We need an indoor security patrol robot. The buyers are security contractors who place it in malls, offices and hospitals and rent it out by the month. At night it does rounds and watches for people, heat and flames; by day visitors use it as a guide, so it needs a big upright touchscreen that works standing or from a wheelchair. The public will touch it, lean on it and hit the stop button, so I want a soft shape with no cables showing. Hospitals also want violet light on the surfaces it passes, 395 to 410 nm only, because people are about.

It has to pass ordinary doors and turn in lifts: at most 650 mm wide, 780 long and 1,600 tall, and 115 kg. It patrols at 1.2 m/s for 8 hours on a charge, climbs 1 in 12 ramps, holds there with the power gone, and crosses 15 mm sills. It must notice stairs, and stop within 0.6 m from full speed. A 120 N shove at 1.1 m height, from any direction, shouldn't lift a wheel, nor should 250 N on the stop button. The contractors already own charging docks: two sprung pins, 108 mm apart and 168 mm above the floor, 24 V class, 15 A. It must survive driving into one at full push. Their technicians change batteries and wheels on site with hand tools.

We'll build 100 a year. Aim for a build cost under €15,000, with no more than €60,000 of tooling in total. We have milling, turning, welding, sheet metal, plastic forming, printing, painting and electronics assembly in house, and regular suppliers for castings, mouldings, extrusions, gears, springs, rubber and plating.

# The design

**What the building asks of the wheels**

I size the drive at the 115 kg limit. A 1 in 12 ramp with 2% rolling resistance takes 115 × 9.81 × (0.083 + 0.02) = 116 N, or 7.4 N m on each of two 254 mm wheels. At 1.2 m/s they turn at 90 rpm.

The sill is harder. A 100 mm caster meeting a 15 mm edge needs a push about equal to its load. With some 240 N on the front pair, that is about 250 N. A 75 mm caster would need a third more, and the tyres would have to grip that much better, so the casters are 100 mm.

**Standing firm on uneven floors**

Two driven wheels in the middle let the robot turn on the spot, with a caster at each corner. If the drive wheels were fixed to the frame, a sill under the front casters would lift the middle by 7.5 mm and the tyres would hang in the air. They must be sprung.

Two separate swing arms are the obvious way, but then only the casters, 184 mm apart, resist a sideways lean at first: 480 N × 0.092 m / 1.1 m = 40 N at chest height. Instead, both wheel carriers and a cross bar form one trailing axle on a common pivot shaft. It can't lean relative to the body, so the full track bears a side push.

Two springs of 122 N act 176 mm from the pivot and the wheels stand 120 mm from it: 2 × 122 × 176 / 120 = 358 N. With the axle's own 15 kg, the tyres carry about 500 N, half the robot. The axle sinks 17 mm onto rubber buffers and rises 15.5 mm to the dampers' bump rubbers. It needs 15 mm when the drive wheels stand on a sill: with dampers that stopped it at 6 mm, the robot would rock there and at the top of a 1 in 12 ramp. On the sill the springs press the wheels down with about 600 N, which with the axle's own weight leaves some 230 N on the casters. Its pivot lies ahead of the wheels and 94 mm above the floor, so braking shifts load from the tyres to the casters, which helps to keep the rear pair down.

**Drive and brakes**

A hub motor would be simple, but its brake would have to hold the full wheel torque. I use a flat 100 W motor on a 32:1 planetary reducer, with a small spring-applied brake on the rotor. Rated torque is 0.318 × 32 × 0.9 = 9.2 N m against the 7.4 needed; peak is 22 N m, or about 350 N of thrust from both wheels.

The 0.5 N m brake becomes 16 N m at the wheel. Both give 250 N at the floor, against 94 N of slope pull at 115 kg.

The reducer's shaft carries torque only. A steel hub runs in two 6005 bearings in the milled aluminium carrier. If one wheel stands alone on a sill, it can carry all 750 N of spring force and axle weight, and the outer bearing sees 750 × 56 / 22 = 1.9 kN, well within its static rating of about 6.5 kN.

**A frame built in storeys**

A welded tube frame would need a fixture, and it would be wired from the outside in. I stack flat decks on screwed pillars, so each level is fitted out on the bench. The base plate, caster beams and lower deck are steel; the upper decks and side plates are aluminium, which keeps the weight low. The 16 kg battery lies just above the drives.

The base plate is laser cut and bent to a tub, with windows into which the motors sink. Beams 9.53 mm thick take the caster screws and pass a sill's blow to the deck spacers. At the rear the plate turns up behind the charging block. The 350 N of full thrust into a dock therefore squeezes the printed nylon block against steel and doesn't bend it.

**Covers on a small tooling budget**

Eight large curved covers rule out injection moulding, since one mould of this size could use most of €60,000. They are vacuum formed, in 4 mm ABS on the body and 3 mm on the head, trimmed on a router and painted. The side grilles are ASA. Small curved pieces behind the seams are printed in nylon, which needs no tooling.

Formed covers vary in size. The twelve lugs that hold the skirts are therefore fitted to the frame first, ten of them with screws, and bonded to the skirts in place, so the adhesive takes up the error. A damaged skirt is replaced together with its lugs.

The front is a flat of 3 mm black acrylic, laser cut and bent hot at the knee. It leans back 11.6° and serves as the bezel for a bare 21.5 inch module. The picture runs from about 550 to 1,020 mm above the floor, within reach of a seated or standing user.

**Seeing all round, and seeing stairs**

A 3D lidar on top of the head looks over everything, so the head needs no joint. A 2D lidar looks out of a slot 361 mm up. Eighteen ultrasonic heads, five cameras, and depth, thermal and flame sensors fill in the rest.

At the nominal brake torque the stop takes 0.12 m of delay plus 1.2² / (2 × 2.5) = 0.29 m. I plan on 0.49 m, which allows for a brake at about four fifths of its rating. The front drop sensors watch the floor 640 mm ahead of the casters.

**Power, stopping and cables**

The battery is bought: 25.6 V × 70 Ah = 1.79 kWh. Both stop contacts feed a safety relay that cuts the drive torque and the brake supply. A key switch frees the brakes from the battery's reserve output, so a dead robot can be pushed.

Drive leads run forward along the axle's arms and hang in loops up to the deck, which take up the suspension travel. Many of the others climb through grommets, and seven enter the head through the hollow neck. The violet lamps are bought LED units behind the side grilles and under the base.

**Building and servicing it**

The order is base, casters and pivot, then drives, wheels, battery, deck, skirts, upper decks, head, front shell and side shells. For service the side shells come off first, with ten screws, and bare the boards and the other covers' screws, except four that are reached from below. With the rear skirts and one retainer off, the battery slides out rearward. With the robot on blocks and the skirts off, four M8 screws free a wheel.

**Check against the brief**

- Size: met as drawn, 578 × 695 × 1,440 mm against 650 × 780 × 1,600.
- Mass: met by estimate as drawn, about 100 kg before cables. Whether the longer body, larger battery and ballast asked for below stay within 115 kg is to be worked out.
- Speed and ramp: met, 3,000 / 32 = 94 rpm at the wheel against 90, and 9.2 N m rated against 7.4; the brakes hold 250 N against 94.
- 15 mm sill: to be tested, and forwards only. It needs more than the rated torque and a tyre grip of just over 0.5. Backwards, thrust takes load off the tyres, so I don't expect it to cross; the controller must turn it to face each sill. Once the drive wheels are on the sill, the axle's 15.5 mm of rise lets the casters stay on the floor.
- Stop within 0.6 m: 0.49 m planned, which needs a tyre grip of about 0.6; to be tested.
- Stairs: the drop sensors look further than the stopping distance; to be tested.
- People, heat and flames: not shown. The thermal camera looks only ahead and the flame sensor only back; the range and arc needed have to be worked out, and sensors added where these fall short.
- Eight hours: met with a new battery and the lamps off, 1,790 / 200 = 8.95 h. Missed with all lamps on throughout, at 7.6 h. The battery must keep 8 × 236 / 25.6 = 74 Ah even when aged; the room and weight of a larger one are to be worked out.
- 120 N shove from the side: missed. It tips at about 135 N with the casters at their worst, (500 × 0.24 + 480 × 0.057) / 1.1, but a wheel is off the floor by (500 × 0.208 + 480 × 0.057) / 1.1 = 119 N at the latest. Whether a caster leaves the floor before that is to be tested. The casters must stand further apart; how far has to be worked out.
- 120 N shove from front or rear: missed. The worse case is a push from the front, under which the braked tyres take 94 / 115 = 0.82 of the shove as extra load from the casters. The front pair then begins to lift at about 480 × 0.197 / (1.1 + 0.82 × 0.197) = 75 N. Using all the length allowed would add some 40 mm at each end and reach only about 88 N, so the body must grow by that and the casters must carry 120 × (1.1 + 0.82 × 0.237) / 0.237 = 655 N. Ballast low down and softer springs can give it; the split has to be worked out against the 115 kg, the side shove, the stop and the sill.
- 250 N on the stop button: expected to keep the casters down. Along the button's axis it pushes about 146 N forward and 203 N down, which tips with 146 × 1.1 − 203 × 0.16 = 128 N m against (480 + 203 + 0.82 × 146) × 0.197 = 158 N m; to be tested.
- Dock: contacts met, 108 mm apart and 168 mm up, with a 15 A charge port on the 25.6 V battery; the full push is to be tested.
- Touchscreen: within reach seated or standing, as 550 to 1,020 mm lies inside the ADA's 380 to 1,220 mm; how well it reads from above is to be tested.
- Soft shape, no cables showing: met as drawn, with rounded covers over the leads.
- Violet light: wavelength met; the lamps are specified for 395 to 410 nm only. The exposure of people beside them has to be worked out to IEC 62471, and the lamps dimmed if it is too high.
- Service on site: hand tools suffice, though a battery change means taking off the side shells and rear skirts, and a wheel change also the front skirt, with the robot on blocks. Jacking points for its 100 kg aren't in the model yet and must be added before the wheel change is met.
- Cost and tooling: not costed. Formed covers, laser-cut sheet, printed nylon and bought drives serve the aim, but both totals must be worked out against €15,000 and €60,000.

The model below still lacks all these changes. I won't release it before they are in: visitors stand beside it, and even with the lamps off the 70 Ah battery falls short of eight hours once it has aged below 8 × 200 / 25.6 = 62.5 Ah.

design.py (build123d, millimetres) builds the pieces and their assembly, and ends with product, the parts list, where each made piece names the folder of its shop programs. Part 1 of 4:

FILE: design.py
"""Indoor patrol robot: two drive wheels on a sprung axle, four casters, a stacked frame, formed covers and a fixed head."""

import math
from functools import cache

from build123d import *


# The front is -y, so the robot's left is +x.
SIDES = {"left": 1, "right": -1}
BEAM, PLATE, SHEET = 9.53, 4.76, 3.04  # stock gauges
PLATE_BEND, SHEET_BEND = 6, 4  # inside radii
CLEAR = {3: 3.4, 4: 4.5, 5: 5.5, 6: 6.6, 8: 9}
PITCH = {3: 0.5, 4: 0.7, 5: 0.8, 6: 1, 8: 1.25}
TAP_DRILL = {3: 2.5, 4: 3.3, 5: 4.2, 6: 5, 8: 6.8}
INSERT_HOLE = (5, 12)  # for an M4 heat-set insert
TAPPING_PILOT, TAPPING_CLEAR = (2.2, 9), 3.2  # for a 2.9 thread-forming screw
BOND, FIT = 0.1, 0.2  # adhesive gap on a face, and round a printed or laser-cut insert
FAR = 400  # reach of cutting tools past the covers

# Skin: height, half width and half depth of the body and the head
BODY = ((36, 168, 202), (56, 205, 246), (80, 239, 287), (130, 269, 324), (200, 284, 341), (300, 289, 347), (420, 286, 343), (560, 276, 330),
        (740, 258, 305), (900, 234, 274), (1010, 203, 234), (1080, 160, 184), (1122, 107, 123), (1138, 56, 64), (1143, 7, 8))
HEAD = ((1150, 20, 18), (1155, 69, 63), (1180, 119, 109), (1235, 138, 127), (1297, 135, 123), (1346, 123, 112), (1382, 97, 88), (1399, 64, 59), (1407, 20, 18))
FULLNESS = 0.072  # the plan's corners stand this much outside an ellipse
WALL, HEAD_WALL, HEAD_JOINT = 4, 3, 0.15
SEAM = 1.2
LAP, LAP_WALL, LAP_SPLIT_Z, REAR_LAP_Z = 10, 5, 810, (726, 1060)  # strips behind the seams
LAP_TILTS = {"top": (-9, -35, 4), "front": (18, -8, -7), "waist": (0, 0, 39)}  # from lying flat to its place on the left

# Seams and hem, seen from the side: y, z and corner radius
WAIST_Z, SLOT_Z, JOINT_Y, SHOULDER_Y = 408, 361, -5, -88
SIDE_SEAM = ((FAR, WAIST_Z), (FAR, 1200), (SHOULDER_Y, 1200), (SHOULDER_Y, 1083, 300), (-219, WAIST_Z, 122))
TONGUE_Y, TONGUE_TOP, TONGUE_BOTTOM = -87, 384, 336
SKIRT_SEAM = ((FAR, 0), (FAR, WAIST_Z), (JOINT_Y, WAIST_Z), (JOINT_Y, TONGUE_TOP, 12), (TONGUE_Y, TONGUE_TOP, 22),
              (TONGUE_Y, TONGUE_BOTTOM, 22), (JOINT_Y, TONGUE_BOTTOM, 22), (JOINT_Y, 0))
HEM = ((112, 119, 70), (143, 153, 4), (147, 70), (275, 124, 40), (FAR + 10, 124))
HEM_MIDDLE = (0, 100, 380)
SLOT_HEIGHT, SLOT_END_Y, SLOT_CORNER, LINER_WALL, LINER_PLAY = 35, -222, 12, 2.5, 0.3

# Black panel: a flat that leans back from the knee, and a scoop below it
KNEE_Y, KNEE_Z, KNEE_RADIUS, LEAN, SCOOP = -273, 500, 120, 11.6, 43
GLAZING, TAPE = 3, 0.2
FACET_EDGE, FACE_EDGE = 9, 3  # inside radii round the flats of body and head
SCREEN_V, SCREEN_OPENING, SCREEN_DEPTH = 293, (272, 480), 42  # the lit area is 268 by 476
SCREEN, SCREEN_PLAY, SCREEN_BACK = (292, 496, 14), 1.5, 28
SCREEN_HOLES, SCREEN_HOLE_DEPTH, SCREEN_FOOT = 280, 12, (134, 200)  # side holes: pitch, and depth behind the panel's face; feet: x and pitch
SENSOR_V, DEPTH_CAMERA, EYE_X = 583, (96, 28), 67
FRONT_LENS_D, THERMAL_LENS_D = 14, 9
LAMP_D, LAMP_LENS_D, LAMP_DEPTH, LAMP_RIM, LAMP_SINK = 60, 52, 14, 1.5, 3
BOSS_X, BOSS_V, CRADLE_SCREW_V = 166, (56, 385), (100, 340)

# Lights, grilles and sensors in the covers
SHOULDER_LIGHT = ((-137, 1061, 4), (-121, 1061, 4), (-139, 975, 400), (-148, 921, 4), (-163, 921, 4), (-154, 975, 400))
SHOULDER_LED = (186, -147, 985)
WAIST_LIGHT_HEIGHT, WAIST_LIGHT_DEPTH, WAIST_LIGHT_Y = 15, 12, -68
WAIST_LIGHT_END_X = 60
GRILLE_Y, GRILLE_Z = 35, 742
GRILLE = ((143, 521, 125), (127, 750, 1200), (78, 964, 85))
GRILLE_PITCH, GRILLE_ROW = 12.5, 10.8
GRILLE_HOLES = ((34, 7.5), (22, 6), (9, 4))  # least distance from the rim, drill
GRILLE_POSTS = ((2, 16), (-2, 16), (4, -16), (-4, -16))  # column and row of the holes that pass the screws
MOUNT_LAP, MOUNT_BOSS_D, MOUNT_SOCKET, GRILLE_PAD, GRILLE_PAD_Z = 14, 22, 5, (26, 3), (685, 800)
SONAR_D, SONAR_Z = 17, (311, 277)
SONARS_FRONT = ((0, -346), (216, -266), (-216, -266))
SONARS_REAR = ((280, 123), (216, 266), (60, 343))
MIC_FRONT, MIC_SIDE, MIC_HOLE, MIC_PITCH = (0, -117, 1125), (135, 5, 1104), 2, 4.5
VENT_X, VENT_PITCH, VENT_COUNT, VENT_SIZE, VENT_Z = 22, 15, 8, (7, 70), (490, 820)
STOP_AT, STOP_SINK = (0, 160, 1100), 9
SEAM_SCREW_X, SEAM_SCREW_Z, SEAM_SINK = 24, 706, 9.2

# Drop sensors look out and down from the ceilings of the lidar slot and the switch panel
# The front pair watches the floor 640 ahead of the casters and 490 to each side; from 1.2 m/s the robot stops in 490, with 0.1 s of delay.
# The controller holds it to 0.6 m/s on ramps, by the lidar's inertial unit, to 0.4 m/s over sills above 10 and to 0.05 m/s into its dock; down 1 in 7 it then stops in 410.
DROP_FRONT, DROP_REAR = (85, 15), (28, 12)  # x, and splay in degrees
DROP_DIP, DROP_INSET, DROP_HANG, DROP_NOSE, DROP_FLANGE, DROP_BOLTS = 35, 16, 2, (10, 20), (34, 14), 25

# Switch panel, sunk into the rear skirts above the dock
SWITCH_PANEL, SWITCH_PANEL_Z, SWITCH_WALL, SWITCH_SCREW = (98, 52), 369, 2.5, (38, 284)
SWITCH_Y, SWITCH_Z, SWITCH_D = 322, 363, 19
SWITCH_X = {"Main switch": 30, "Reset button": 0, "Release switch": -30}

# Running gear
AXLE_Z, TRACK, TYRE_WIDTH, TREAD_COUNT = 127, 416, 82, 15
RIM_D, RIM_SEAT_D, RIM_WEB, RIM_WIDTH, WHEEL_BOLTS_D = 138, 104, 8, 37, 76
BEAD_TIGHT, BEAD_SQUEEZE = 2.2, 1.5  # on the seat's diameter, and by each rim flange
CASTER_X, CASTER_Y, CASTER_D, CASTER_WIDTH, CASTER_TRAIL = 92, 232, 100, 32, 35
CASTER_BOLTS = 56

# Drive: distances from the centre plane along the axle
ENCODER_AT, BRAKE_AT, MOTOR_AT, REDUCER_AT, CARRIER_AT = 7, 18, 38, 72, 132
CARRIER_SQUARE, CARRIER_WIDTH, NOSE_D, NOSE_END = 66, 32, 62, 188
BEARING_BORE, BEARING_D, BEARING_WIDTH, BEARING_GAP, BEARING_STOP = 25, 47, 12, 10, 180
SEAL_BORE, SEAL_D, SEAL_WIDTH = 32, 42, 7
PILOT_D, PILOT_LENGTH, FLANGE_BOLTS_D = 50, 4, 70
HUB_AT, HUB_FLANGE_D, HUB_FLANGE, HUB_PILOT_D, HUB_RELIEF_D, HUB_KEY_END = 137, 92, 10, 30, 19.5, 168
HUB_PITCH, HUB_SEAT_D = 1.5, 25.01  # the seat is ground to m5
NUT_D, NUT_FACE_D, NUT_WIDTH, NUT_SLOT = 38, 32, 7, (5, 2)  # DIN 981 KM5
TAB_WASHER_D, TAB_WASHER, TAB_COUNT, TAB_SLOT = 42, 1.25, 13, (6, 3, 10)  # DIN 5406 MB5, and the width, depth and length of its slot in the hub
SHAFT_D, KEY, KEY_LENGTH, KEY_AT, KEY_TIGHT = 14, 5, 25, 140, 0.02
MOTOR_D, MOTOR_SHAFT_D, BRAKE_BOLTS_D, ENCODER_BOLTS_D = 80, 8, 48, 28
RATIO, MOTOR_TORQUE, MOTOR_AMPS, PEAK_AMPS, GEAR_EFFICIENCY, TOP_SPEED = 32, 0.318, 5, 12, 0.9, 1200
BRAKE_TORQUE = 0.5  # 250 N at the tyres, against 140 N on a ramp of 1 in 7
WEB_AT = TRACK / 2 - RIM_WEB
INNER_BEARING_AT = BEARING_STOP - 2 * BEARING_WIDTH - BEARING_GAP

# Frame
TUB_Z, TUB_X, TUB_Y = 75, 120, (-143, 87)
MOTOR_WINDOW, MOTOR_WINDOW_X, MOTOR_WINDOW_Y, FLANGE_NOTCH = (60, 74, 8), 58, 4, (18, 74, 6)  # the buffers give 2, and the drives have room for 5
WING_Z, WING, WING_FROM = 140, (480, 616, 200), 150
CASTER_BEAM = ((126, 191, 12), (172, 151, 12), (217, 151, 12), (217, 192, 60), (178, 252, 120), (132, 280, 40))  # half its outline
BEAM_TOP = WING_Z + BEAM
DECK_Z, DECK = 330, (530, 646, 230)
SPACER_D, SPACERS = 19.05, ((195, 165), (145, 255))
PILLAR, PILLAR_LENGTH, PILLAR_X, LOWER_PILLAR_Y, UPPER_PILLAR_Y = 30, 350, 125, (-110, 150), (-60, 90)
DECK_TOP = DECK_Z + PLATE
MID_Z = DECK_TOP + PILLAR_LENGTH
MID_TOP = MID_Z + PLATE
TOP_Z = MID_TOP + PILLAR_LENGTH
TOP_TOP = TOP_Z + PLATE
SIDE_X = PILLAR_X + PILLAR / 2
SIDE_SCREWS = (*((y, 600) for y in LOWER_PILLAR_Y), *((y, 965) for y in UPPER_PILLAR_Y))
POST_D, POST_LENGTH, BOSS_FLOOR = 15.875, 57, 6
POST_END = SIDE_X + SHEET + POST_LENGTH
SIDE_TAB, SIDE_TAB_Y = 20, (-75, 135)  # tabs of the mid deck, on which the side plates hang
LUG_WIDTH, LUG_FOOT, LUG_PAD, LUG_REACH, LUG_ROOT, LUG_PLAY = 36, 6, 36, 36, 16, 0.6
LUG_HOLE, LUG_WASHER = 6.5, (4.3, 12, 1.6)  # 1.25 of float each way, under a DIN 7349 washer
DECK_LUGS = ((110, -330), (280, -118), (285, 45), (110, 330))
BASE_LUG = (205, 230)
BATTERY, TRAY_Z, TRAY_FOOT = (230, 330, 130), 190, 23
TRAY_SCREW, RETAINER_SCREW_X, RETAINER_SCREW_Z, PEG_X, PEG_D = (90, 180), 45, (165, 290), 20, 8
SCANNER_Y, SCANNER_Z, SCANNER_BODY, SCANNER_HEAD_D, SCANNER_BOLTS, SCANNER_EAR_X = -268, 287, (60, 60, 50), 50, 40, 60
LINER_SCREW = (150, -208)
DOCK_SIZE, DOCK_Y, DOCK_Z, DOCK_BACK, DOCK_SCREW_X = (190, 36), 340, 168, 304, 12
DOCK_LIP, DOCK_RELIEF, DOCK_WINDOW, DOCK_SLEEVE = 172, 288, (20, 12, 3), 2  # the base plate's upturned end, and the way of each lead through it
CONTACT, CONTACT_X, CONTACT_BOLTS = (60, 18), 54, 36
FLOOR_LAMP, FLOOR_LAMP_Y, FLOOR_LAMP_BOLTS = (232, 30, 6), -54, 212
UV_SCREWS = ((GRILLE_Y, 908), (GRILLE_Y - 22, 576), (GRILLE_Y + 22, 576))
FAN_Y, FAN_X, FAN_BOLTS, FAN_FOOT_SCREW, SPEAKER_BOLTS = 205, 90, 71.5, (100, 228), 62
BLOCK_SCREW = (30, 270)
STOP_SCREW = (15, 130)
ANTENNA_AT = (100, 45)

# Suspension
# The body stands on four rigid casters. Both wheel carriers and a cross bar form one trailing axle, which can't lean, so the whole track bears a push from the side.
SWING_ARM, TAIL, TAIL_WIDTH, INCLINE, CROSS_BAR_D = 120, 56, 8, 16, 25.4  # from the axle to the pivot, and to the cross bar
PIVOT_D, JOURNAL_D, END_FLOAT = 22.225, 15.9, 0.3
BUSH_D, BUSH_LENGTH, BUSH_FLANGE, BUSH_RECESS, END_WASHER = 22, 11.5, (28, 2), (30, 8), (8.4, 24, 2)
PIVOT_BLOCK, PIVOT_BLOCK_AT, PIVOT_BLOCK_BOLTS, PIVOT_SET_SCREW = (31.75, 64, 38.1), (104, -100), (4, 22), 10
BUFFER_D, BUFFER, BUFFER_STUD = 20, 30, 6
STRUT_Z, STRUT_BLOCK, STRUT_BLOCK_BOLTS, STRUT_WASHER = 305, (22.225, 38.1, 36), 22, (8.4, 16, 1.6)
EYE_D, EYE_WIDTH, EYE_SLEEVE = 18, 10, (8.1, 12, 11)
DAMPER_D, DAMPER_BODY, DAMPER_THREAD, DAMPER_PITCH, DAMPER_OPEN, ROD_D = 22, (30, 108), 40, 1.5, 190, 8  # the axle can rise 15.5, for a sill of 15
SEAT_D, SEAT, BUMPER, PRELOAD_RING = 32, (16, 20), (18, 12), 5  # the spring's upper seat lies so far under the rod's eye
SPRING_WIRE, SPRING_D, SPRING_COILS, SPRING_FREE, SPRING_FITTED = 3, 30, 11, 122, 90  # 3.8 N/mm, 122 N
ALONG_ARM = Vector(0, math.cos(math.radians(INCLINE)), math.sin(math.radians(INCLINE)))
PIVOT_Y, PIVOT_Z = -SWING_ARM * ALONG_ARM.Y, AXLE_Z - SWING_ARM * ALONG_ARM.Z
CROSS_BAR_Y, CROSS_BAR_Z = TAIL * ALONG_ARM.Y, AXLE_Z + TAIL * ALONG_ARM.Z
CARRIER_END, TAIL_END, CASTER_TOP = CARRIER_AT + CARRIER_WIDTH, CARRIER_AT + TAIL_WIDTH, WING_Z - PLATE
STRUT_X, STRUT_LENGTH = TAIL_END + STRUT_WASHER[2] + EYE_SLEEVE[2] / 2, STRUT_Z - CROSS_BAR_Z
SPRING_AT = STRUT_LENGTH - SEAT[1] - SPRING_FITTED

# Electronics: place, size of the case and screw pattern
UNITS = {"Motor driver": ((0, -125, DECK_TOP), (130, 90, 34), (144, 60)),
         "Converter": ((-200, -85, DECK_TOP), (56, 74, 30), (0, 88)),
         "Safety relay": ((200, -85, DECK_TOP), (45, 90, 28), (0, 104)),
         "Navigation computer": ((0, 60, MID_TOP), (180, 140, 60), (194, 100)),
         "Vision computer": ((-48, -82, MID_TOP), (100, 90, 46), (70, 104)),
         "Ethernet switch": ((60, -82, MID_TOP), (64, 90, 26), (0, 104)),
         "USB hub": ((-70, 25, TOP_Z), (34, 130, 20), (0, 144))}
PORTS = {"Motor driver": ("right encoder", "right motor", "supply", "stop", "bus", "left motor", "left encoder"),
         "Safety relay": ("driver", "power", "first channel", "second channel", "panel"),
         "Converter": ("screen", "supply", "vision", "hub", "fans"),
         "Navigation computer": ("right antenna", "screen", "speaker", "network", "bus", "supply", "left antenna"),
         "Vision computer": ("supply", "hub", "Thermal camera", "Depth camera", "Front camera", "network"),
         "Ethernet switch": ("vision", "lidar", "navigation", "scanner", "supply"),
         "USB hub": ("uplink", "front microphone", "face", "right ear", "left ear", "rear camera", "up camera", "right microphone", "left microphone", "supply")}
SOCKET_SIZE = (10, 9, 4)
UNIT_FLANGE, BOARD, STANDOFF = 2, 2, 10
BOARDS = {"Power board": ((0, 95), (200, 110)), "Controller board": ((0, -20), (120, 90))}
BOARD_HOLE_INSET, BOARD_CORNER = 5, 3
SOCKETS = {"Power board": {"battery": (-40, 44), "driver": (-54, -44), "right lamp": (-30, -45), "floor lamp": (-16, -45), "left lamp": (16, -45), "controller": (40, -45),
                           "safety relay": (76, -45), "converter": (26, -2), "switch": (44, -2), "computer": (62, -2),
                           "right brake": (-84, -44), "left brake": (90, -32), "release": (80, 47)},
           "Controller board": {name: spot for names, spots in (
               (("right front sonars", "right front drop", "front sonars", "driver", "round lamp", "left front drop", "left front sonars"), [(x, -37) for x in range(-39, 40, 13)]),
               (("right rear sonars", "right tail sonars", "right rear drop", "battery", "left rear drop", "left tail sonars", "left rear sonars"), [(x, 37) for x in range(-39, 40, 13)]),
               (("left shoulder", "left waist", "left sonars", "computer", "head"), [(53, y) for y in range(-26, 27, 13)]),
               (("right shoulder", "right waist", "right sonars", "power"), [(-53, y) for y in (-26, -13, 0, 20)])) for name, spot in zip(names, spots)}}
GROMMET_HOLE, LEAD_HOLE, GROMMET_WALL = 32, 12, 3
FLOOR_LEAD_Y = FLOOR_LAMP_Y + 6
DECK_GROMMETS = ((126, 0), (-126, 0), (0, 205), (0, -198), (0, 250))
MID_GROMMETS = ((50, 160), (-50, 160))

# Neck and head
NECK_Y, NECK_D, NECK_BORE, NECK_LENGTH, NECK_BOLTS_D, NECK_PLAY = 16, 76.2, 57.15, 109, 66.7, 1.5
NECK_TOP = TOP_TOP + NECK_LENGTH
HEAD_FLOOR_D, HEAD_BOLTS_D, HEAD_POST_D, HEAD_POST_LENGTH, HEAD_POSTS_D = 140, 124, 12.7, 205, 90
LIDAR_PLATE = (78, 78, 7)  # leaves 15 on each side for the head's leads as the collar passes
HEAD_FLOOR_TOP = NECK_TOP + PLATE
LIDAR_PLATE_Z = HEAD_FLOOR_TOP + HEAD_POST_LENGTH
LIDAR_D, LIDAR_HEIGHT, LIDAR_CAP_D, LIDAR_CAP = 76, 60, 79, 12
LIDAR_BOLTS_D = 52
FACE_Y, FACE_DISPLAY_Z = -100, 1262
FACE_WINDOW, BROW_WINDOW = (178, 96, 14), (30, 22, 7)  # width, height, corner
FACE_DISPLAY, FACE_DISPLAY_BOLTS, FACE_DISPLAY_DEPTH = (150, 88, 5), (81, 22), 3.6
DISPLAY_LAP, DISPLAY_SPIGOT, DISPLAY_BOSS, CAMERA_STRIP = 10, 2, (9, 11), (36, 6, 58, 1216)  # the strip: width, thickness, and the y and z of its ends
COLLAR_D, COLLAR_BORE, COLLAR_HEIGHT, COLLAR_KEY = 160, 108, 12, (16, 15, 7)
BROW_AT, BROW = (8, 1345), ((19, 5), (7, 11.5), (-10, 9), (-18.5, -2), (-7, -13), (9, -7.5))  # a pebble through these points
EAR_Z, EAR_D, EAR_SEAT_X, EAR_WALL = 1271, 96, 120, 2.5
EAR_DOME, EAR_DOME_R, EAR_CAMERA_X = 4, 86, 125.5  # the grille stands so far out of the skin
EAR_HOLES = ((12, 12, 2.8), (17, 16, 2.5), (22, 20, 2.1), (27, 24, 1.7))  # radius, count and hole of each ring
EAR_LIGHT_R, EAR_LIGHT_COUNT, EAR_LIGHT_D = 36, 16, 6
EAR_LIGHT_HOLE, EAR_BORE, EAR_LEAD_IN = 7, 88, 0.5  # ISO 273 coarse holes pass all light pipes at once; the bore centres their ring
EAR_KEY, EAR_LEDGE, EAR_LAP = 4, 4, 8
CAMERA_D, CAMERA_LENGTH = 14.3, 16
CAMERA_FLANGE, CAMERA_BOLTS, CAMERA_BACK = (32, 20), 23, 6
REAR_CAMERA_Z, FLAME_SENSOR_Z, UP_CAMERA_Z = 1271, 1231, 1388

UP, DOWN, FRONT, REAR = (0, 0, 1), (0, 0, -1), (0, -1, 0), (0, 1, 0)
ON_FLOOR = (Align.CENTER, Align.CENTER, Align.MIN)
HANGING = (Align.CENTER, Align.CENTER, Align.MAX)


# ---------------------------------------------------------------- patterns and frames

def quad(x, y):
    """The points (x, y) mirrored about both axes; two if one size is 0."""
    return list(dict.fromkeys((sx * x + 0.0, sy * y + 0.0) for sy in (-1, 1) for sx in (1, -1)))


def pair(x, y):
    return [(x, y), (-x, y)]


def ring(diameter, count=4, start=0.0):
    turns = [math.radians(start + 360 * k / count) for k in range(count)]
    return [(diameter / 2 * math.cos(t), diameter / 2 * math.sin(t)) for t in turns]


def shifted(points, x, y):
    return [(x + u, y + v) for u, v in points]


def facing(point, normal):
    """A place whose z axis is the normal and whose x axis is level."""
    level = Vector(0, 0, 1).cross(Vector(normal))
    return Plane(point, x_dir=level if level.length > 1e-6 else (1, 0, 0), z_dir=normal).location


def tilted(angle):
    """The plane through the knee that leans back by this angle; its z points out of the robot."""
    a = math.radians(angle)
    return Plane((0, KNEE_Y, KNEE_Z), x_dir=(1, 0, 0), z_dir=(0, -math.cos(a), math.sin(a)))


PANEL = tilted(LEAN)
HALF_KNEE = math.radians(SCOOP - LEAN) / 2
KNEE = tilted((LEAN + SCOOP) / 2).offset(KNEE_RADIUS * (1 / math.cos(HALF_KNEE) - 1))
CRADLE_BACK = SCREEN_DEPTH + PLATE
CRADLE = PANEL.offset(-CRADLE_BACK)
AXLES = [Plane((0, 0, AXLE_Z), x_dir=(0, s, 0), z_dir=(s, 0, 0)).location for s in SIDES.values()]
CARRIERS = [Plane((0, 0, AXLE_Z), x_dir=ALONG_ARM, z_dir=(s, 0, 0)).location for s in SIDES.values()]
HEAD_AT = Pos(0, NECK_Y, 0)
EARS = [HEAD_AT * Rot(0, 0, turn) for turn in (0, 180)]
FACE = Plane((0, FACE_Y, 0), x_dir=(1, 0, 0), z_dir=FRONT)


# ---------------------------------------------------------------- shared sketches and features

def rounded(corners):
    """A sketch through the corners (u, v) or (u, v, radius)."""
    with BuildSketch() as sketch:
        Polygon(*[c[:2] for c in corners], align=None)
        for u, v, radius in (c for c in corners if len(c) == 3):
            fillet(sketch.vertices().sort_by_distance((u, v, 0))[0], radius)
    return sketch.sketch


def symmetric(half, middle=0.0):
    """Corners of one half, followed by their mirror images."""
    return [(middle + c[0], *c[1:]) for c in half] + [(middle - c[0], *c[1:]) for c in reversed(half)]


def oblong(width, height, radius, u=0.0, v=0.0):
    with BuildSketch() as sketch:
        with Locations((u, v)):
            RectangleRounded(width, height, radius)
    return sketch.sketch


def grown(outline, amount):
    with BuildSketch() as sketch:
        add(outline)
        offset(amount=amount)
    return sketch.sketch


def folded(path, thickness, radius):
    """Section of bent sheet: the path is one face, and the metal lies to its left."""
    points = [Vector(*p) for p in path]
    ways = [(b - a).normalized() for a, b in zip(points, points[1:])]
    lefts = [Vector(-w.Y, w.X) for w in ways]
    near, far = [path[0]], [tuple(points[0] + lefts[0] * thickness)[:2]]
    for k, p in enumerate(points[1:-1]):
        mitre = p + (lefts[k] + lefts[k + 1]) * (thickness / (1 + lefts[k].dot(lefts[k + 1])))
        turns_left = ways[k].cross(ways[k + 1]).Z > 0
        near.append((p.X, p.Y, radius + thickness * turns_left))
        far.append((mitre.X, mitre.Y, radius + thickness * (not turns_left)))
    return rounded([*near, path[-1], tuple(points[-1] + lefts[-1] * thickness)[:2], *reversed(far)])


def turned(profile):
    """A solid of revolution about z through the corners (radius, z)."""
    with BuildPart() as part:
        revolve(Plane.XZ * rounded(profile), Axis.Z)
    return part.part


def tube(bore, diameter, start, end):
    return turned([(bore / 2, start), (diameter / 2, start), (diameter / 2, end), (bore / 2, end)])


def drill(points, diameter, depth=None, plane=Plane.XY):
    """In a BuildPart: holes from the plane into the piece, against the plane's normal; through all if no depth."""
    with Locations(*[plane.location * Pos(*p) for p in points]):
        Cylinder(diameter / 2, depth or 4 * FAR, align=HANGING if depth else Align.CENTER, mode=Mode.SUBTRACT)


def thread_depths(size):
    """Depth of the thread and of its drill in a blind hole."""
    return 2.5 * size, 2.5 * size + 4


def tap_blind(points, size, plane):
    thread, pilot = thread_depths(size)
    drill(points, size, thread, plane)
    drill(points, TAP_DRILL[size], pilot, plane)


def tapping_pilots(pitch, plane):
    drill(pair(pitch / 2, 0), *TAPPING_PILOT, plane)


def underside(z=0.0):
    return Plane((0, 0, z), x_dir=(1, 0, 0), z_dir=DOWN)


def mirrored(shape):
    with BuildPart() as part:
        add(shape.mirror(Plane.YZ))
    return part.part


# ---------------------------------------------------------------- skin

def oval(z, a, b, inset):
    points = []
    for k in range(17):
        t = math.radians(90 + 22.5 * k)
        full = 1 + FULLNESS * abs(math.sin(2 * t)) ** 2.2
        points.append(((a * full - inset) * math.cos(t), (b * full - inset) * math.sin(t), z))
    way = Vector((inset - a) * math.pi / 8, 0, 0)
    return Wire([Edge.make_spline(points, [way, way], parameters=list(range(17)), scale=False)])


@cache
def egg(depth=0.0, rows=BODY):
    """The body or the head as one solid, or what lies deeper than depth under its skin."""
    meridian, sections = Edge.make_spline([(a, b, z) for z, a, b in rows]), []
    for k in range(25):
        point, way = meridian @ (k / 24), meridian % (k / 24)
        slope = math.atan2((way.X + way.Y) / 2, way.Z)
        sections.append(oval(point.Z + depth * math.sin(slope), point.X, point.Y, depth * math.cos(slope)))
    return Solid.make_loft(sections)


@cache
def hollow_egg():
    with BuildPart() as part:
        add(egg())
        add(egg(WALL), mode=Mode.SUBTRACT)
    return part.part


@cache
def on_skin(x, y, z, depth=0.0, rows=BODY):
    """The place on the skin next to a point, with z along the outward normal."""
    skin, centre = egg(depth, rows).faces().sort_by(SortBy.AREA)[-1], Vector(0, 0, min(z, 1000) if rows is BODY else z)
    way = Vector(x, y, z) - centre
    point = max((p for p, _ in skin.find_intersection_points(Axis(centre, way))), key=lambda p: (p - centre).dot(way))
    return facing(point, skin.normal_at(point))


def slice_of(solid, plane):
    """A solid's section as a face in the plane's own coordinates."""
    return plane.to_local_coords((solid & Face.make_rect(4000, 4000, plane)).face())


def normal(place):
    return Plane(place).z_dir


def lug_place(x, y, z, level):
    """An upright place on the inside of the wall, x outward, with its origin at the height of a plate's face."""
    wall = on_skin(x, y, z, WALL)
    return Plane((wall.position.X, wall.position.Y, level), x_dir=(normal(wall).X, normal(wall).Y, 0), z_dir=UP).location


def deck_lugs():
    """Front skirt's lugs first, then the rear ones, left before right."""
    return [lug_place(s * x, y, DECK_TOP - 12, DECK_TOP) for x, y in DECK_LUGS for s in (1, -1)]


def base_lugs():
    return [lug_place(x, y, WING_Z + 6, WING_Z - PLATE) for x, y in quad(*BASE_LUG)]


def lug_holes(places):
    return [tuple((place * Pos(-LUG_REACH, 0, 0)).position)[:2] for place in places]


def sonar_places(spots, side=1):
    return [on_skin(side * x, y, z) for x, y in spots for z in SONAR_Z]


def mic_holes():
    return [(0, 0), *ring(2 * MIC_PITCH, 6), *ring(4 * MIC_PITCH, 12)]


def seam_screws():
    return [on_skin(x, 300, SEAM_SCREW_Z) for x in (SEAM_SCREW_X, -SEAM_SCREW_X)]


def stop_seat():
    return on_skin(*STOP_AT) * Pos(0, 0, -STOP_SINK)


def drop_places(spot, way, ceiling):
    """The lenses of a pair of drop sensors, left first; way is -1 in front and 1 behind."""
    x, splay, dip = spot[0], math.radians(spot[1]), math.radians(DROP_DIP)
    out = Vector(math.sin(splay), way * math.cos(splay), 0)
    lens = Vector(x, on_skin(x, way * 340, ceiling).position.Y, ceiling - DROP_HANG) - out * DROP_INSET
    return both_sides(facing(lens, out * math.cos(dip) + Vector(DOWN) * math.sin(dip)))


def front_drops():
    return drop_places(DROP_FRONT, -1, SLOT_Z + SLOT_HEIGHT / 2 - LINER_WALL)


def rear_drops():
    return drop_places(DROP_REAR, 1, SWITCH_PANEL_Z + SWITCH_PANEL[1] / 2 - SWITCH_WALL)


def drop_seats(lenses):
    """In a BuildPart: a seat for each drop sensor."""
    nose_d, nose = DROP_NOSE
    for lens in lenses:
        add(lens * block(*DROP_FLANGE, 12, 2, -nose))
        add(lens * tube(0, nose_d + 2 * FIT, -nose - 1, 8), mode=Mode.SUBTRACT)
        tapping_pilots(DROP_BOLTS, Plane(lens * underside(-nose).location))


def slot_profile(grow=0.0):
    low, high, end = SLOT_Z - SLOT_HEIGHT / 2 - grow, SLOT_Z + SLOT_HEIGHT / 2 + grow, SLOT_END_Y + grow
    return rounded([(-FAR - 10, low), (end, low, SLOT_CORNER + grow), (end, high, SLOT_CORNER + grow), (-FAR - 10, high)])


def hem_profile():
    """All that lies below the hem."""
    half = [(HEM[-1][0], -10), *reversed(HEM)]
    return rounded([*half, HEM_MIDDLE, *[(-c[0], *c[1:]) for c in reversed(half)]])


def front_profile(low, high):
    """What the rear covers leave to the front ones between two heights, less half a seam."""
    with BuildSketch() as sketch:
        add(rounded([(-FAR, low), (FAR / 2, low), (FAR / 2, high), (-FAR, high)]))
        add(rounded(SIDE_SEAM), mode=Mode.SUBTRACT)
        add(rounded(SKIRT_SEAM), mode=Mode.SUBTRACT)
        offset(amount=-SEAM / 2)
        add(slot_profile(LINER_PLAY), mode=Mode.SUBTRACT)
        add(hem_profile(), mode=Mode.SUBTRACT)
    return sketch.sketch


def facet_profile(depth):
    """All that lies in front of the black panel's face, taken back by depth."""
    def at(plane, v, w):
        return tuple(plane.from_local_coords((0, v, w)))[1:]
    top, low = at(PANEL, 700, -depth), at(tilted(SCOOP), -160, -depth)
    return rounded([top, (-FAR - 20, top[1]), (-FAR - 20, low[1]), low, (*at(tilted((LEAN + SCOOP) / 2), 0, -depth / math.cos(HALF_KNEE)), KNEE_RADIUS + depth)])


def across(profile, mode, start=-FAR):
    """In a BuildPart: a side profile run across the robot."""
    extrude(Plane.YZ.offset(start) * profile, FAR - start, dir=(1, 0, 0), mode=mode)


def from_rear(profile, mode, start=150):
    """In a BuildPart: a profile in x and z run out through the rear."""
    extrude(Plane.XZ.offset(-start) * profile, FAR - start, dir=REAR, mode=mode)


@cache
def faceted_egg(inside):
    """The body with the flat for the black panel: its outside, or the room inside the wall."""
    with BuildPart() as part:
        add(egg(WALL) if inside else egg())
        across(facet_profile(GLAZING + TAPE + WALL * inside), Mode.SUBTRACT)
        rim = [e for e in part.faces().sort_by(SortBy.AREA)[-1].edges() if e.center().Y < SHOULDER_Y and e.center().Z > SLOT_Z]
        fillet(rim, FACET_EDGE + WALL * (not inside))
    return part.part


def grille_outline():
    return rounded(symmetric(GRILLE, GRILLE_Y))


def grille_point(column, row):
    return GRILLE_Y + GRILLE_PITCH * (column + row % 2 / 2), GRILLE_Z + GRILLE_ROW * row


def grille_posts():
    return [grille_point(*p) for p in GRILLE_POSTS]


@cache
def grille_holes():
    """(y, z) of the holes for each drill: they shrink toward the rim."""
    face, holes = grille_outline().face(), {d: [] for _, d in GRILLE_HOLES}
    for row in range(-20, 21):
        for column in range(-11, 11):
            point = grille_point(column, row)
            if face.is_inside(point):
                inset = face.outer_wire().distance_to(point)
                for d in [d for least, d in GRILLE_HOLES if inset >= least][:1]:
                    holes[d].append(point)
    return holes


@cache
def grille_pads():
    """Places behind the long seams of the left grille."""
    skin, found = egg(WALL).faces().sort_by(SortBy.AREA)[-1], []
    for z in GRILLE_PAD_Z:
        for end in (grille_outline().face() & Edge.make_line((-FAR, z), (FAR, z))).vertices():
            point = max((p for p, _ in skin.find_intersection_points(Axis((0, end.X, z), (1, 0, 0)))), key=lambda p: p.X)
            found.append(facing(point, skin.normal_at(point)) * Pos(0, 0, -GRILLE_PAD[1] - 0.35))
    return found


def waist_slot(grow, ends):
    """The waist light's band as a solid, with its ends drawn in by ends."""
    height = WAIST_LIGHT_HEIGHT + 2 * grow
    with BuildPart() as part:
        extrude(Plane.YZ.offset(200) * oblong(FAR, height, 3.5, WAIST_LIGHT_Y + ends + FAR / 2, SLOT_Z), 150, dir=(1, 0, 0))
        from_rear(oblong(200, height, 3.5, WAIST_LIGHT_END_X + ends + 100, SLOT_Z), Mode.ADD, 200)
    return part.part


# ---------------------------------------------------------------- covers

@cache
def make_front_shell():
    def through_facet(v, width, height, radius, plane=PANEL):
        z = plane.from_local_coords((0, v, -GLAZING - WALL / 2)).Z
        extrude(Plane.XZ * oblong(width, height, radius, 0, z), FAR, dir=FRONT, mode=Mode.SUBTRACT)
    with BuildPart() as part:
        add(faceted_egg(False))
        add(faceted_egg(True), mode=Mode.SUBTRACT)
        across(front_profile(SLOT_Z, 1190), Mode.INTERSECT)
        across(rounded(SHOULDER_LIGHT), Mode.SUBTRACT)
        through_facet(SCREEN_V, SCREEN[0] + 2 * SCREEN_PLAY, SCREEN[1] * PANEL.y_dir.Z + 2 * SCREEN_PLAY + 1, 4)
        through_facet(SENSOR_V, 2 * EYE_X + 24, DEPTH_CAMERA[1] + 6, 12)
        through_facet(0, LAMP_D + 8, LAMP_D + 8, LAMP_D / 2, KNEE)
        drill(mic_holes(), MIC_HOLE, 12, Plane(on_skin(*MIC_FRONT)).offset(2))
    return part.part


@cache
def make_front_skirt():
    with BuildPart() as part:
        add(hollow_egg())
        across(front_profile(10, SLOT_Z), Mode.INTERSECT)
        with Locations(*sonar_places(SONARS_FRONT)):
            Cylinder(SONAR_D / 2, 30, mode=Mode.SUBTRACT)
    return part.part


@cache
def make_left_skirt():
    with BuildSketch() as profile:
        add(grown(rounded(SKIRT_SEAM), -SEAM / 2))
        add(hem_profile(), mode=Mode.SUBTRACT)
    with BuildPart() as part:
        add(hollow_egg())
        across(profile.sketch, Mode.INTERSECT, SEAM / 2)
        add(waist_slot(FIT, 0), mode=Mode.SUBTRACT)
        from_rear(oblong(DOCK_SIZE[0] + 2, DOCK_SIZE[1] + 2, 8, 0, DOCK_Z), Mode.SUBTRACT)
        from_rear(oblong(SWITCH_PANEL[0] + 2, SWITCH_PANEL[1] + 2, 8, 0, SWITCH_PANEL_Z), Mode.SUBTRACT)
        with Locations(*sonar_places(SONARS_REAR)):
            Cylinder(SONAR_D / 2, 30, mode=Mode.SUBTRACT)
    return part.part


@cache
def make_right_skirt():
    return mirrored(make_left_skirt())


@cache
def make_left_shell():
    with BuildSketch() as vents:
        with Locations(*[(VENT_X + k * VENT_PITCH, z) for k in range(VENT_COUNT) for z in VENT_Z]):
            SlotOverall(VENT_SIZE[1], VENT_SIZE[0], rotation=90)
    with BuildSketch() as collars:
        with Locations((0, NECK_Y)):
            Circle(NECK_D / 2 + NECK_PLAY)
        with Locations((0, on_skin(*STOP_AT).position.Y - 1)):
            Circle(17)
    with BuildPart() as part:
        add(hollow_egg())
        across(grown(rounded(SIDE_SEAM), -SEAM / 2), Mode.INTERSECT, SEAM / 2)
        across(grown(grille_outline(), SEAM / 2), Mode.SUBTRACT, 150)
        from_rear(vents.sketch, Mode.SUBTRACT)
        extrude(Plane.XY.offset(1050) * collars.sketch, 150, mode=Mode.SUBTRACT)
        drill(mic_holes(), MIC_HOLE, 12, Plane(on_skin(*MIC_SIDE)).offset(2))
        with Locations(seam_screws()[0]):
            CounterSinkHole(CLEAR[4] / 2, SEAM_SINK / 2, 10, 90)
    return part.part


@cache
def make_right_shell():
    return mirrored(make_left_shell())


@cache
def blank_grille():
    with BuildPart() as part:
        add(hollow_egg())
        across(grown(grille_outline(), -SEAM / 2), Mode.INTERSECT, 150)
    return part.part


@cache
def make_left_grille():
    with BuildPart() as part:
        add(blank_grille())
        add([Solid.make_cylinder(d / 2, 100, Plane((190, y, z), z_dir=(1, 0, 0))) for d, points in grille_holes().items() for y, z in points], mode=Mode.SUBTRACT, clean=False)
    return part.part


@cache
def make_right_grille():
    return mirrored(make_left_grille())


def grille_mount(posts, way):
    """Bonded behind the seam of grille and shell at one end; its two bosses slip over the cover posts, so the shell hangs there while it is screwed."""
    with BuildSketch() as lap:
        add(grown(grille_outline(), MOUNT_LAP))
        add(oblong(FAR, 200, 5, GRILLE_Y, posts[0][1] + way * (100 - MOUNT_LAP)), mode=Mode.INTERSECT)
    with BuildPart() as part:
        across(lap.sketch, Mode.ADD, 150)
        add(egg(WALL + 3), mode=Mode.SUBTRACT)
        with BuildSketch(Plane.YZ.offset(POST_END - MOUNT_SOCKET)):
            with Locations(*posts):
                Circle(MOUNT_BOSS_D / 2)
        extrude(amount=100)
        add(egg(WALL + BOND), mode=Mode.INTERSECT)
        drill(posts, GRILLE_HOLES[0][1], FAR - POST_END - BOSS_FLOOR, Plane.YZ.offset(FAR))
        drill(posts, POST_D + 3 * FIT, MOUNT_SOCKET, Plane.YZ.offset(POST_END))
        drill(posts, CLEAR[4], plane=Plane.YZ)
    return part.part


@cache
def make_left_upper_mount():
    return grille_mount(grille_posts()[:2], 1)


@cache
def make_left_lower_mount():
    return grille_mount(grille_posts()[2:], -1)


@cache
def make_right_upper_mount():
    return mirrored(make_left_upper_mount())


@cache
def make_right_lower_mount():
    return mirrored(make_left_lower_mount())


@cache
def make_grille_pad():
    """Bonded across the seam, so that a hand can't press the grille's long edges in."""
    with BuildPart() as part:
        Cylinder(GRILLE_PAD[0] / 2, GRILLE_PAD[1], align=ON_FLOOR)
    return part.part


def seam_lap(name, y0, y1, z0, z1):
    """A strip behind the side shell's seam, within a box seen from the side; the side shell is screwed down on it."""
    with BuildSketch() as band:
        add(grown(rounded(SIDE_SEAM), LAP))
        add(grown(rounded(SIDE_SEAM), -LAP), mode=Mode.SUBTRACT)
        add(rounded([(y0, z0), (y1, z0), (y1, z1), (y0, z1)]), mode=Mode.INTERSECT)
    with BuildPart() as strip:
        across(band.sketch, Mode.ADD, SEAM / 2)
        add(egg(WALL + BOND), mode=Mode.INTERSECT)
        add(egg(WALL + BOND + LAP_WALL), mode=Mode.SUBTRACT)
    with BuildPart() as part:
        add(Rot(*LAP_TILTS[name]).inverse() * strip.part)
    return part.part


@cache
def make_left_top_lap():
    return seam_lap("top", -FAR, 0, LAP_SPLIT_Z + SEAM / 2, 1170)


@cache
def make_left_front_lap():
    return seam_lap("front", -FAR, JOINT_Y - SEAM / 2, 0, LAP_SPLIT_Z - SEAM / 2)


@cache
def make_left_waist_lap():
    return seam_lap("waist", JOINT_Y + SEAM / 2, FAR - 2 * LAP, 0, LAP_SPLIT_Z)


@cache
def make_right_top_lap():
    return mirrored(make_left_top_lap())


@cache
def make_right_front_lap():
    return mirrored(make_left_front_lap())


@cache
def make_right_waist_lap():
    return mirrored(make_left_waist_lap())


@cache
def make_rear_lap():
    """Bonded behind the left shell's rear edge; the right shell slides over it."""
    low, high = REAR_LAP_Z
    with BuildPart() as part:
        from_rear(oblong(2 * LAP, high - low, 3, 0, (low + high) / 2), Mode.ADD)
        add(egg(WALL + BOND), mode=Mode.INTERSECT)
        add(egg(WALL + BOND + LAP_WALL), mode=Mode.SUBTRACT)
    return part.part


@cache
def make_black_panel():
    with BuildPart() as front:
        across(facet_profile(0), Mode.ADD)
    faces = [f for f in front.faces() if f.distance_to(KNEE.origin) < 60 and abs(f.normal_at().X) < 0.5]
    with BuildPart() as part:
        for face in faces:
            thicken((face & egg()).face(), GLAZING)
        thicken((faces[[f.geom_type for f in faces].index(GeomType.CYLINDER)] & KNEE * Solid.make_cylinder(LAMP_D / 2, 40, Plane.XY.offset(-20))).face(), GLAZING, mode=Mode.SUBTRACT)
        extrude(PANEL * oblong(*SCREEN_OPENING, 2, 0, SCREEN_V), 5, both=True, mode=Mode.SUBTRACT)
        extrude(PANEL * oblong(DEPTH_CAMERA[0] + 1, DEPTH_CAMERA[1] + 1, 4.5, 0, SENSOR_V), 5, both=True, mode=Mode.SUBTRACT)
        drill([(EYE_X, SENSOR_V)], FRONT_LENS_D + 1, plane=PANEL)
        drill([(-EYE_X, SENSOR_V)], THERMAL_LENS_D + 1, plane=PANEL)
    return part.part


@cache
def make_lamp_cup():
    """A grey cup whose rounded rim rings the sunk lens of the round lamp."""
    with BuildPart() as part:
        add(tube(0, LAMP_D - 2 * FIT, -LAMP_DEPTH, LAMP_RIM))
        drill([(0, 0)], LAMP_LENS_D + 2 * FIT, LAMP_SINK + GLAZING, Plane.XY.offset(LAMP_RIM))
        fillet(part.edges().group_by(Axis.Z)[-1], 1)
        drill([(0, 0)], LAMP_LENS_D - 5, LAMP_DEPTH - 2, Plane.XY)
        drill([(0, 0)], 6)  # lead
    return part.part


@cache
def make_lamp_lens():
    with BuildPart() as part:
        Cylinder(LAMP_LENS_D / 2, GLAZING, align=ON_FLOOR)
    return part.part


@cache
def make_left_shoulder_light():
    """A lens flush in the wall, on a flange that is bonded behind it."""
    with BuildPart() as lens:
        across(grown(rounded(SHOULDER_LIGHT), -0.25), Mode.ADD, 100)
        add(egg(), mode=Mode.INTERSECT)
    with BuildPart() as part:
        across(grown(rounded(SHOULDER_LIGHT), 5), Mode.ADD, 100)
        add(egg(WALL + BOND), mode=Mode.INTERSECT)
        add(lens.part)
        add(egg(WALL + 3), mode=Mode.SUBTRACT)
    return part.part


@cache
def make_right_shoulder_light():
    return mirrored(make_left_shoulder_light())


def waist_band(outer, inner, height, ends):
    """A flat quarter ring between two depths under the skin."""
    with BuildSketch() as plan:
        for depth, mode in ((outer, Mode.ADD), (inner, Mode.SUBTRACT)):
            add(slice_of(egg(depth), Plane.XY.offset(SLOT_Z)), mode=mode)
        with Locations((WAIST_LIGHT_END_X + ends, WAIST_LIGHT_Y + ends)):
            Rectangle(FAR, 2 * FAR, align=Align.MIN, mode=Mode.INTERSECT)
    with BuildPart() as part:
        extrude(plan.sketch, height / 2, both=True)
    return part.part


@cache
def make_waist_light():
    return waist_band(0.0, WAIST_LIGHT_DEPTH, WAIST_LIGHT_HEIGHT, 3)


@cache
def make_waist_strip():
    return waist_band(WAIST_LIGHT_DEPTH + BOND, WAIST_LIGHT_DEPTH + 3, 10, 10)


@cache
def make_slot_liner():
    floor = SLOT_Z - SLOT_HEIGHT / 2
    with BuildPart() as part:
        across(slot_profile(), Mode.ADD)
        add(egg(), mode=Mode.INTERSECT)
        with Locations(*[(x, y - 8, DECK_TOP) for x, y in pair(*LINER_SCREW)]):  # feet
            Box(20, 34, floor + LINER_WALL - DECK_TOP, align=ON_FLOOR)
        across(slot_profile(-LINER_WALL), Mode.SUBTRACT)
        drill([(0, SCANNER_Y)], SCANNER_HEAD_D + 3, 20, Plane.XY.offset(SLOT_Z))
        drill(pair(*LINER_SCREW), CLEAR[4])
        drop_seats(front_drops())
    return part.part


@cache
def make_deck_lug():
    """A fork on the deck's edge, bonded to a skirt: its lower jaw bears a lift at the hem, and its root a knock."""
    toe, jaw = -LUG_REACH - 9, -PLATE - LUG_PLAY
    with BuildPart() as part:
        extrude(Plane.XZ * rounded([(5, LUG_FOOT), (toe, LUG_FOOT, 2), (toe, 1.5), (toe + 3, 0), (-LUG_ROOT, 0), (-LUG_ROOT, jaw), (4 - LUG_REACH, jaw), (-LUG_REACH, jaw - 2),
                                    (-LUG_REACH, jaw - 7, 3), (-7, LUG_FOOT - LUG_PAD), (5, LUG_FOOT - LUG_PAD)]), LUG_WIDTH / 2, both=True)
        add(deck_lugs()[0].inverse() * egg(WALL + 2 * BOND), mode=Mode.INTERSECT)
        drill([(-LUG_REACH, 0)], LUG_HOLE, LUG_FOOT, Plane.XY.offset(LUG_FOOT))
    return part.part

@cache
def make_base_lug():
    """Its pad is bonded to a skirt, its foot screwed under the base plate. Each half of the pad mirrors the other, so it fits all four corners."""
    toe = -LUG_REACH - 9
    with BuildPart() as part:
        extrude(Plane.XZ * rounded([(7, -2 * LUG_FOOT), (7, 26), (-1, 26), (-10, 0), (toe + 3, 0), (toe, -1.5), (toe, -LUG_FOOT, 2), (8 - LUG_REACH, -LUG_FOOT), (-12, -2 * LUG_FOOT)]),
                LUG_WIDTH / 2 - 3, both=True)
        add(base_lugs()[0].inverse() * egg(WALL + 2 * BOND), mode=Mode.INTERSECT)
        split(bisect_by=Plane.XZ, keep=Keep.TOP)
        mirror(about=Plane.XZ)
        drill([(-LUG_REACH, 0)], LUG_HOLE)
    return part.part


@cache
def make_switch_panel():
    """A recess that guards the two key switches and the reset button, and carries the rear drop sensors."""
    (width, height), (x, y) = SWITCH_PANEL, SWITCH_SCREW
    with BuildPart() as part:
        from_rear(oblong(width, height, 7, 0, SWITCH_PANEL_Z), Mode.ADD, SWITCH_Y - SWITCH_WALL)
        add(egg(), mode=Mode.INTERSECT)
        extrude(Plane.YZ * rounded([(y - 9, DECK_TOP), (SWITCH_Y, DECK_TOP), (SWITCH_Y, DECK_TOP + 13), (y + 16, DECK_TOP + 13), (y + 9, DECK_TOP + LUG_FOOT), (y - 9, DECK_TOP + LUG_FOOT)]), x + 7, both=True)
        from_rear(oblong(width - 2 * SWITCH_WALL, height - 2 * SWITCH_WALL, 7 - SWITCH_WALL, 0, SWITCH_PANEL_Z), Mode.SUBTRACT, SWITCH_Y)
        drill([(u, SWITCH_Z) for u in SWITCH_X.values()], SWITCH_D + 2 * FIT, plane=Plane.XZ)
        drill(pair(x, y), CLEAR[4])
        drop_seats(rear_drops())
    return part.part


BOSS_LENGTH = SCREEN_DEPTH - GLAZING - TAPE - WALL - BOND
BOSS_PROFILE = [(0, 0), (7.5, 0), (8, 0.5), (8, BOSS_LENGTH - 6), (15, BOSS_LENGTH - 3), (15, BOSS_LENGTH), (0, BOSS_LENGTH)]


@cache
def make_shell_boss():
    """Bonded behind the front shell's flat."""
    with BuildPart() as part:
        add(turned(BOSS_PROFILE))
        drill([(0, 0)], *INSERT_HOLE, underside())
    return part.part


@cache
def make_seam_block():
    """Backs the rear seam of the two side shells."""
    x, y = BLOCK_SCREW
    with BuildPart() as part:
        extrude(Plane.YZ * rounded([(y - 10, MID_TOP), (330, MID_TOP), (330, MID_TOP + 32), (y + 20, MID_TOP + 32), (y + 16, MID_TOP + 6, 3), (y - 10, MID_TOP + 6)]), x + 12, both=True)
        add(egg(WALL + BOND), mode=Mode.INTERSECT)
        drill(pair(x, y), CLEAR[4])
        for place in seam_screws():
            drill([(0, 0)], 5, 15, Plane(place))
    return part.part


# ---------------------------------------------------------------- head

@cache
def face_outline(depth):
    return slice_of(egg(depth, HEAD), FACE)


def head_cameras():
    """Lens places of the rear and upward cameras, and of the flame sensor."""
    return [on_skin(0, 100, z, 0.0, HEAD) * Pos(0, 0, -0.3) for z in (REAR_CAMERA_Z, UP_CAMERA_Z, FLAME_SENSOR_Z)]


EAR = Plane((0, 0, EAR_Z), x_dir=REAR, z_dir=(1, 0, 0))


@cache
def closed_head(depth):
    """The head with the flat for its visor, or what lies deeper than depth under its skin."""
    with BuildPart() as part:
        add(egg(depth, HEAD))
        split(bisect_by=FACE.offset(-GLAZING - TAPE - depth), keep=Keep.BOTTOM)
        fillet(part.faces().filter_by(Plane.XZ).edges(), FACE_EDGE + HEAD_WALL - depth)
    return part.part


def display_bolts():
    return shifted(quad(*FACE_DISPLAY_BOLTS), 0, FACE_DISPLAY_Z)


def face_window(grow=0.0):
    width, height, corner = FACE_WINDOW
    return oblong(width + 2 * grow, height + 2 * grow, corner + grow, 0, FACE_DISPLAY_Z)


DISPLAY_SEAT = FACE.offset(-FACE_DISPLAY_DEPTH - FACE_DISPLAY[2])


def head_half(keep):
    """The halves are cemented edge to edge. The seam is filled and painted over, so that the head is one smooth shape; the filler isn't drawn"""
    with BuildPart() as part:
        add(closed_head(0.0))
        add(closed_head(HEAD_WALL), mode=Mode.SUBTRACT)
        split(bisect_by=Plane.XZ.offset(HEAD_JOINT / 2 if keep == Keep.TOP else -HEAD_JOINT / 2), keep=keep)
        drill([(0, 0)], LIDAR_CAP_D + 1, 40, Plane.XY.offset(1420))
        drill([(0, 0)], HEAD_FLOOR_D + 1, 40, Plane.XY.offset(HEAD_FLOOR_TOP + 20))
        drill([(0, 0)], EAR_D, plane=EAR)
    return part.part


@cache
def make_head_shell():
    with BuildPart() as part:
        add(head_half(Keep.TOP))
        extrude(FACE * face_window(), 12, dir=REAR, mode=Mode.SUBTRACT)
        extrude(FACE * oblong(*BROW_WINDOW, *BROW_AT), 12, dir=REAR, mode=Mode.SUBTRACT)
    return part.part


def collar_key(grow):
    width, length, corner = COLLAR_KEY
    return oblong(width + 2 * grow, length + 2 * grow, corner + grow, 0, HEAD_FLOOR_D / 2)


@cache
def make_head_back():
    with BuildPart() as part:
        add(head_half(Keep.BOTTOM))
        extrude(Plane.XY.offset(HEAD_FLOOR_TOP) * collar_key(FIT), 15, both=True, mode=Mode.SUBTRACT)
        for place in head_cameras():
            drill([(0, 0)], CAMERA_D + 2 * BOND, 12, Plane(place).offset(2))
    return part.part


@cache
def make_head_collar():
    """Keyed and bonded between the halves; the head floor is screwed to its inserts."""
    with BuildPart() as part:
        add(tube(0, COLLAR_D, HEAD_FLOOR_TOP, HEAD_FLOOR_TOP + COLLAR_HEIGHT))
        add(egg(HEAD_WALL + BOND, HEAD), mode=Mode.INTERSECT)
        add(tube(0, HEAD_FLOOR_D, HEAD_FLOOR_TOP, HEAD_FLOOR_TOP + COLLAR_HEIGHT))
        extrude(Plane.XY.offset(HEAD_FLOOR_TOP) * collar_key(0), COLLAR_HEIGHT)
        drill([(0, 0)], COLLAR_BORE, plane=underside(HEAD_FLOOR_TOP))
        drill(ring(HEAD_BOLTS_D), INSERT_HOLE[0], plane=underside(HEAD_FLOOR_TOP))
    return part.part


@cache
def make_ear_seat():
    """Bonded across the seam; the ear disc lies on its ledge, and the disc's key in its notch."""
    with BuildPart() as part:
        add(EAR * tube(EAR_D - 2 * EAR_LEDGE, EAR_D + 2 * EAR_LAP, EAR_SEAT_X - EAR_LEDGE, 150))
        add(egg(HEAD_WALL + BOND, HEAD), mode=Mode.INTERSECT)
        drill([(0, 0)], EAR_D, 30, EAR.offset(EAR_SEAT_X + 30))
        extrude(EAR.offset(EAR_SEAT_X) * oblong(EAR_KEY + 2 * FIT, 8, 0.5, 0, 4 - EAR_D / 2), -EAR_LEDGE, mode=Mode.SUBTRACT)
    return part.part


@cache
def make_camera_mount():
    """A strip up the back of the head, with a flat seat for each camera and for the flame sensor; their barrels line it up with the holes."""
    width, thickness, top_y, low_z = CAMERA_STRIP
    with BuildPart() as part:
        with Locations((0, top_y, low_z)):
            Box(width, FAR, FAR, align=(Align.CENTER, Align.MIN, Align.MIN))
        add(egg(HEAD_WALL + BOND + thickness, HEAD), mode=Mode.SUBTRACT)
        for place in head_cameras():
            add(place * block(*CAMERA_FLANGE, CAMERA_LENGTH, 3, -CAMERA_LENGTH))
        add(egg(HEAD_WALL + BOND, HEAD), mode=Mode.INTERSECT)
        for place in head_cameras():
            drill([(0, 0)], CAMERA_D + 2 * FIT, CAMERA_LENGTH + 2, Plane(place).offset(2))
            tapping_pilots(CAMERA_BOLTS, Plane(place * underside(-CAMERA_LENGTH).location))
    return part.part


@cache
def make_display_mount():
    """A frame bonded behind the face, with a spigot in its window; the display is screwed to it from the front."""
    wall, (boss_d, boss) = FACE.offset(-GLAZING - TAPE - HEAD_WALL - BOND), DISPLAY_BOSS
    with BuildPart() as part:
        extrude(wall * face_window(DISPLAY_LAP), 6, dir=REAR)
        add(closed_head(HEAD_WALL + BOND), mode=Mode.INTERSECT)
        extrude(wall * face_window(-FIT), DISPLAY_SPIGOT, dir=FRONT)
        with BuildSketch(DISPLAY_SEAT):
            with Locations(*display_bolts()):
                Circle(boss_d / 2)
        extrude(amount=-boss)
        extrude(DISPLAY_SEAT * face_window(-FIT - DISPLAY_SPIGOT), 10, dir=FRONT, mode=Mode.SUBTRACT)
        extrude(FACE * oblong(FACE_DISPLAY[0], FACE_DISPLAY[1] - 4, 8, 0, FACE_DISPLAY_Z), 30, dir=REAR, mode=Mode.SUBTRACT)
        drill(display_bolts(), *TAPPING_PILOT, DISPLAY_SEAT)
    return part.part


def brow_outline():
    with BuildSketch() as sketch:
        with BuildLine():
            Spline(*BROW, periodic=True)
        make_face()
    return sketch.sketch


@cache
def make_visor():
    with BuildPart() as part:
        extrude(face_outline(0.3), GLAZING, dir=DOWN)
        extrude(Pos(*BROW_AT) * grown(brow_outline(), FIT), GLAZING, dir=DOWN, mode=Mode.SUBTRACT)
    return part.part


@cache
def make_brow_lens():
    with BuildPart() as part:
        extrude(brow_outline(), GLAZING, dir=DOWN)
    return part.part


EAR_LENS_X, EAR_RING_X = EAR_CAMERA_X + CAMERA_LENGTH, EAR_SEAT_X + 1


def ear_dome(depth):
    """The domed grille inside the ring of lights, or what lies deeper than depth under it."""
    with BuildPart() as part:
        with Locations(on_skin(FAR, 0, EAR_Z, 0.0, HEAD) * Pos(0, 0, EAR_DOME - EAR_DOME_R) * Rot(90, 0, 0)):
            Sphere(EAR_DOME_R - depth)
        add(EAR * tube(0, 2 * EAR_LIGHT_R, EAR_CAMERA_X, 150), mode=Mode.INTERSECT)
    return part.part


@cache
def make_ear_disc():
    with BuildPart() as hollow:
        add(EAR * tube(0, EAR_BORE, 100, 150))
        add(egg(EAR_WALL, HEAD), mode=Mode.INTERSECT)
        add(ear_dome(EAR_WALL))
        add(EAR * tube(0, CAMERA_D + 5, EAR_CAMERA_X, 150), mode=Mode.SUBTRACT)
    with BuildPart() as part:
        add(EAR * tube(0, EAR_D - 2 * FIT, EAR_SEAT_X + BOND, 150))
        add(egg(0.0, HEAD), mode=Mode.INTERSECT)
        add(ear_dome(0))
        add(hollow.part, mode=Mode.SUBTRACT)
        for radius, count, diameter in EAR_HOLES:
            drill(ring(2 * radius, count, 180 / count), diameter, plane=EAR)
        extrude(EAR.offset(EAR_CAMERA_X) * oblong(CAMERA_FLANGE[0], 8, 2), TAPPING_PILOT[1] + 1.4)  # the camera's seat
        drill([(0, 0)], CAMERA_D + 2 * FIT, plane=EAR)
        tapping_pilots(CAMERA_BOLTS, Plane(EAR.location * underside(EAR_CAMERA_X).location))
        extrude(EAR.offset(EAR_SEAT_X + BOND) * oblong(EAR_KEY, 3, 0.5, 0, 2 - EAR_D / 2), -2.5)  # keeps the camera upright
        drill(ring(2 * EAR_LIGHT_R, EAR_LIGHT_COUNT), EAR_LIGHT_HOLE, plane=EAR)
    return part.part


@cache
def make_ear_diffuser():
    """A ring of light pipes that end flush in the ear disc and stand free in its holes; the rim is bonded in the disc's bore with clear epoxy."""
    with BuildPart() as part:
        add(EAR * tube(2 * EAR_LIGHT_R - 10, EAR_BORE - 2 * FIT, EAR_RING_X, EAR_RING_X + 3))
        chamfer(part.edges().filter_by(GeomType.CIRCLE).group_by(Axis.X)[-1].sort_by(SortBy.RADIUS)[-1], EAR_LEAD_IN)
        with BuildSketch(EAR.offset(EAR_RING_X + 1)):
            with PolarLocations(EAR_LIGHT_R, EAR_LIGHT_COUNT):
                Circle(EAR_LIGHT_D / 2)
        extrude(amount=25)
        add(egg(0.0, HEAD), mode=Mode.INTERSECT)
    return part.part


# ---------------------------------------------------------------- frame

def all_spacers():
    return [p for spot in SPACERS for p in quad(*spot)]


def pillar_spots(ys):
    return [p for y in ys for p in pair(PILLAR_X, y)]
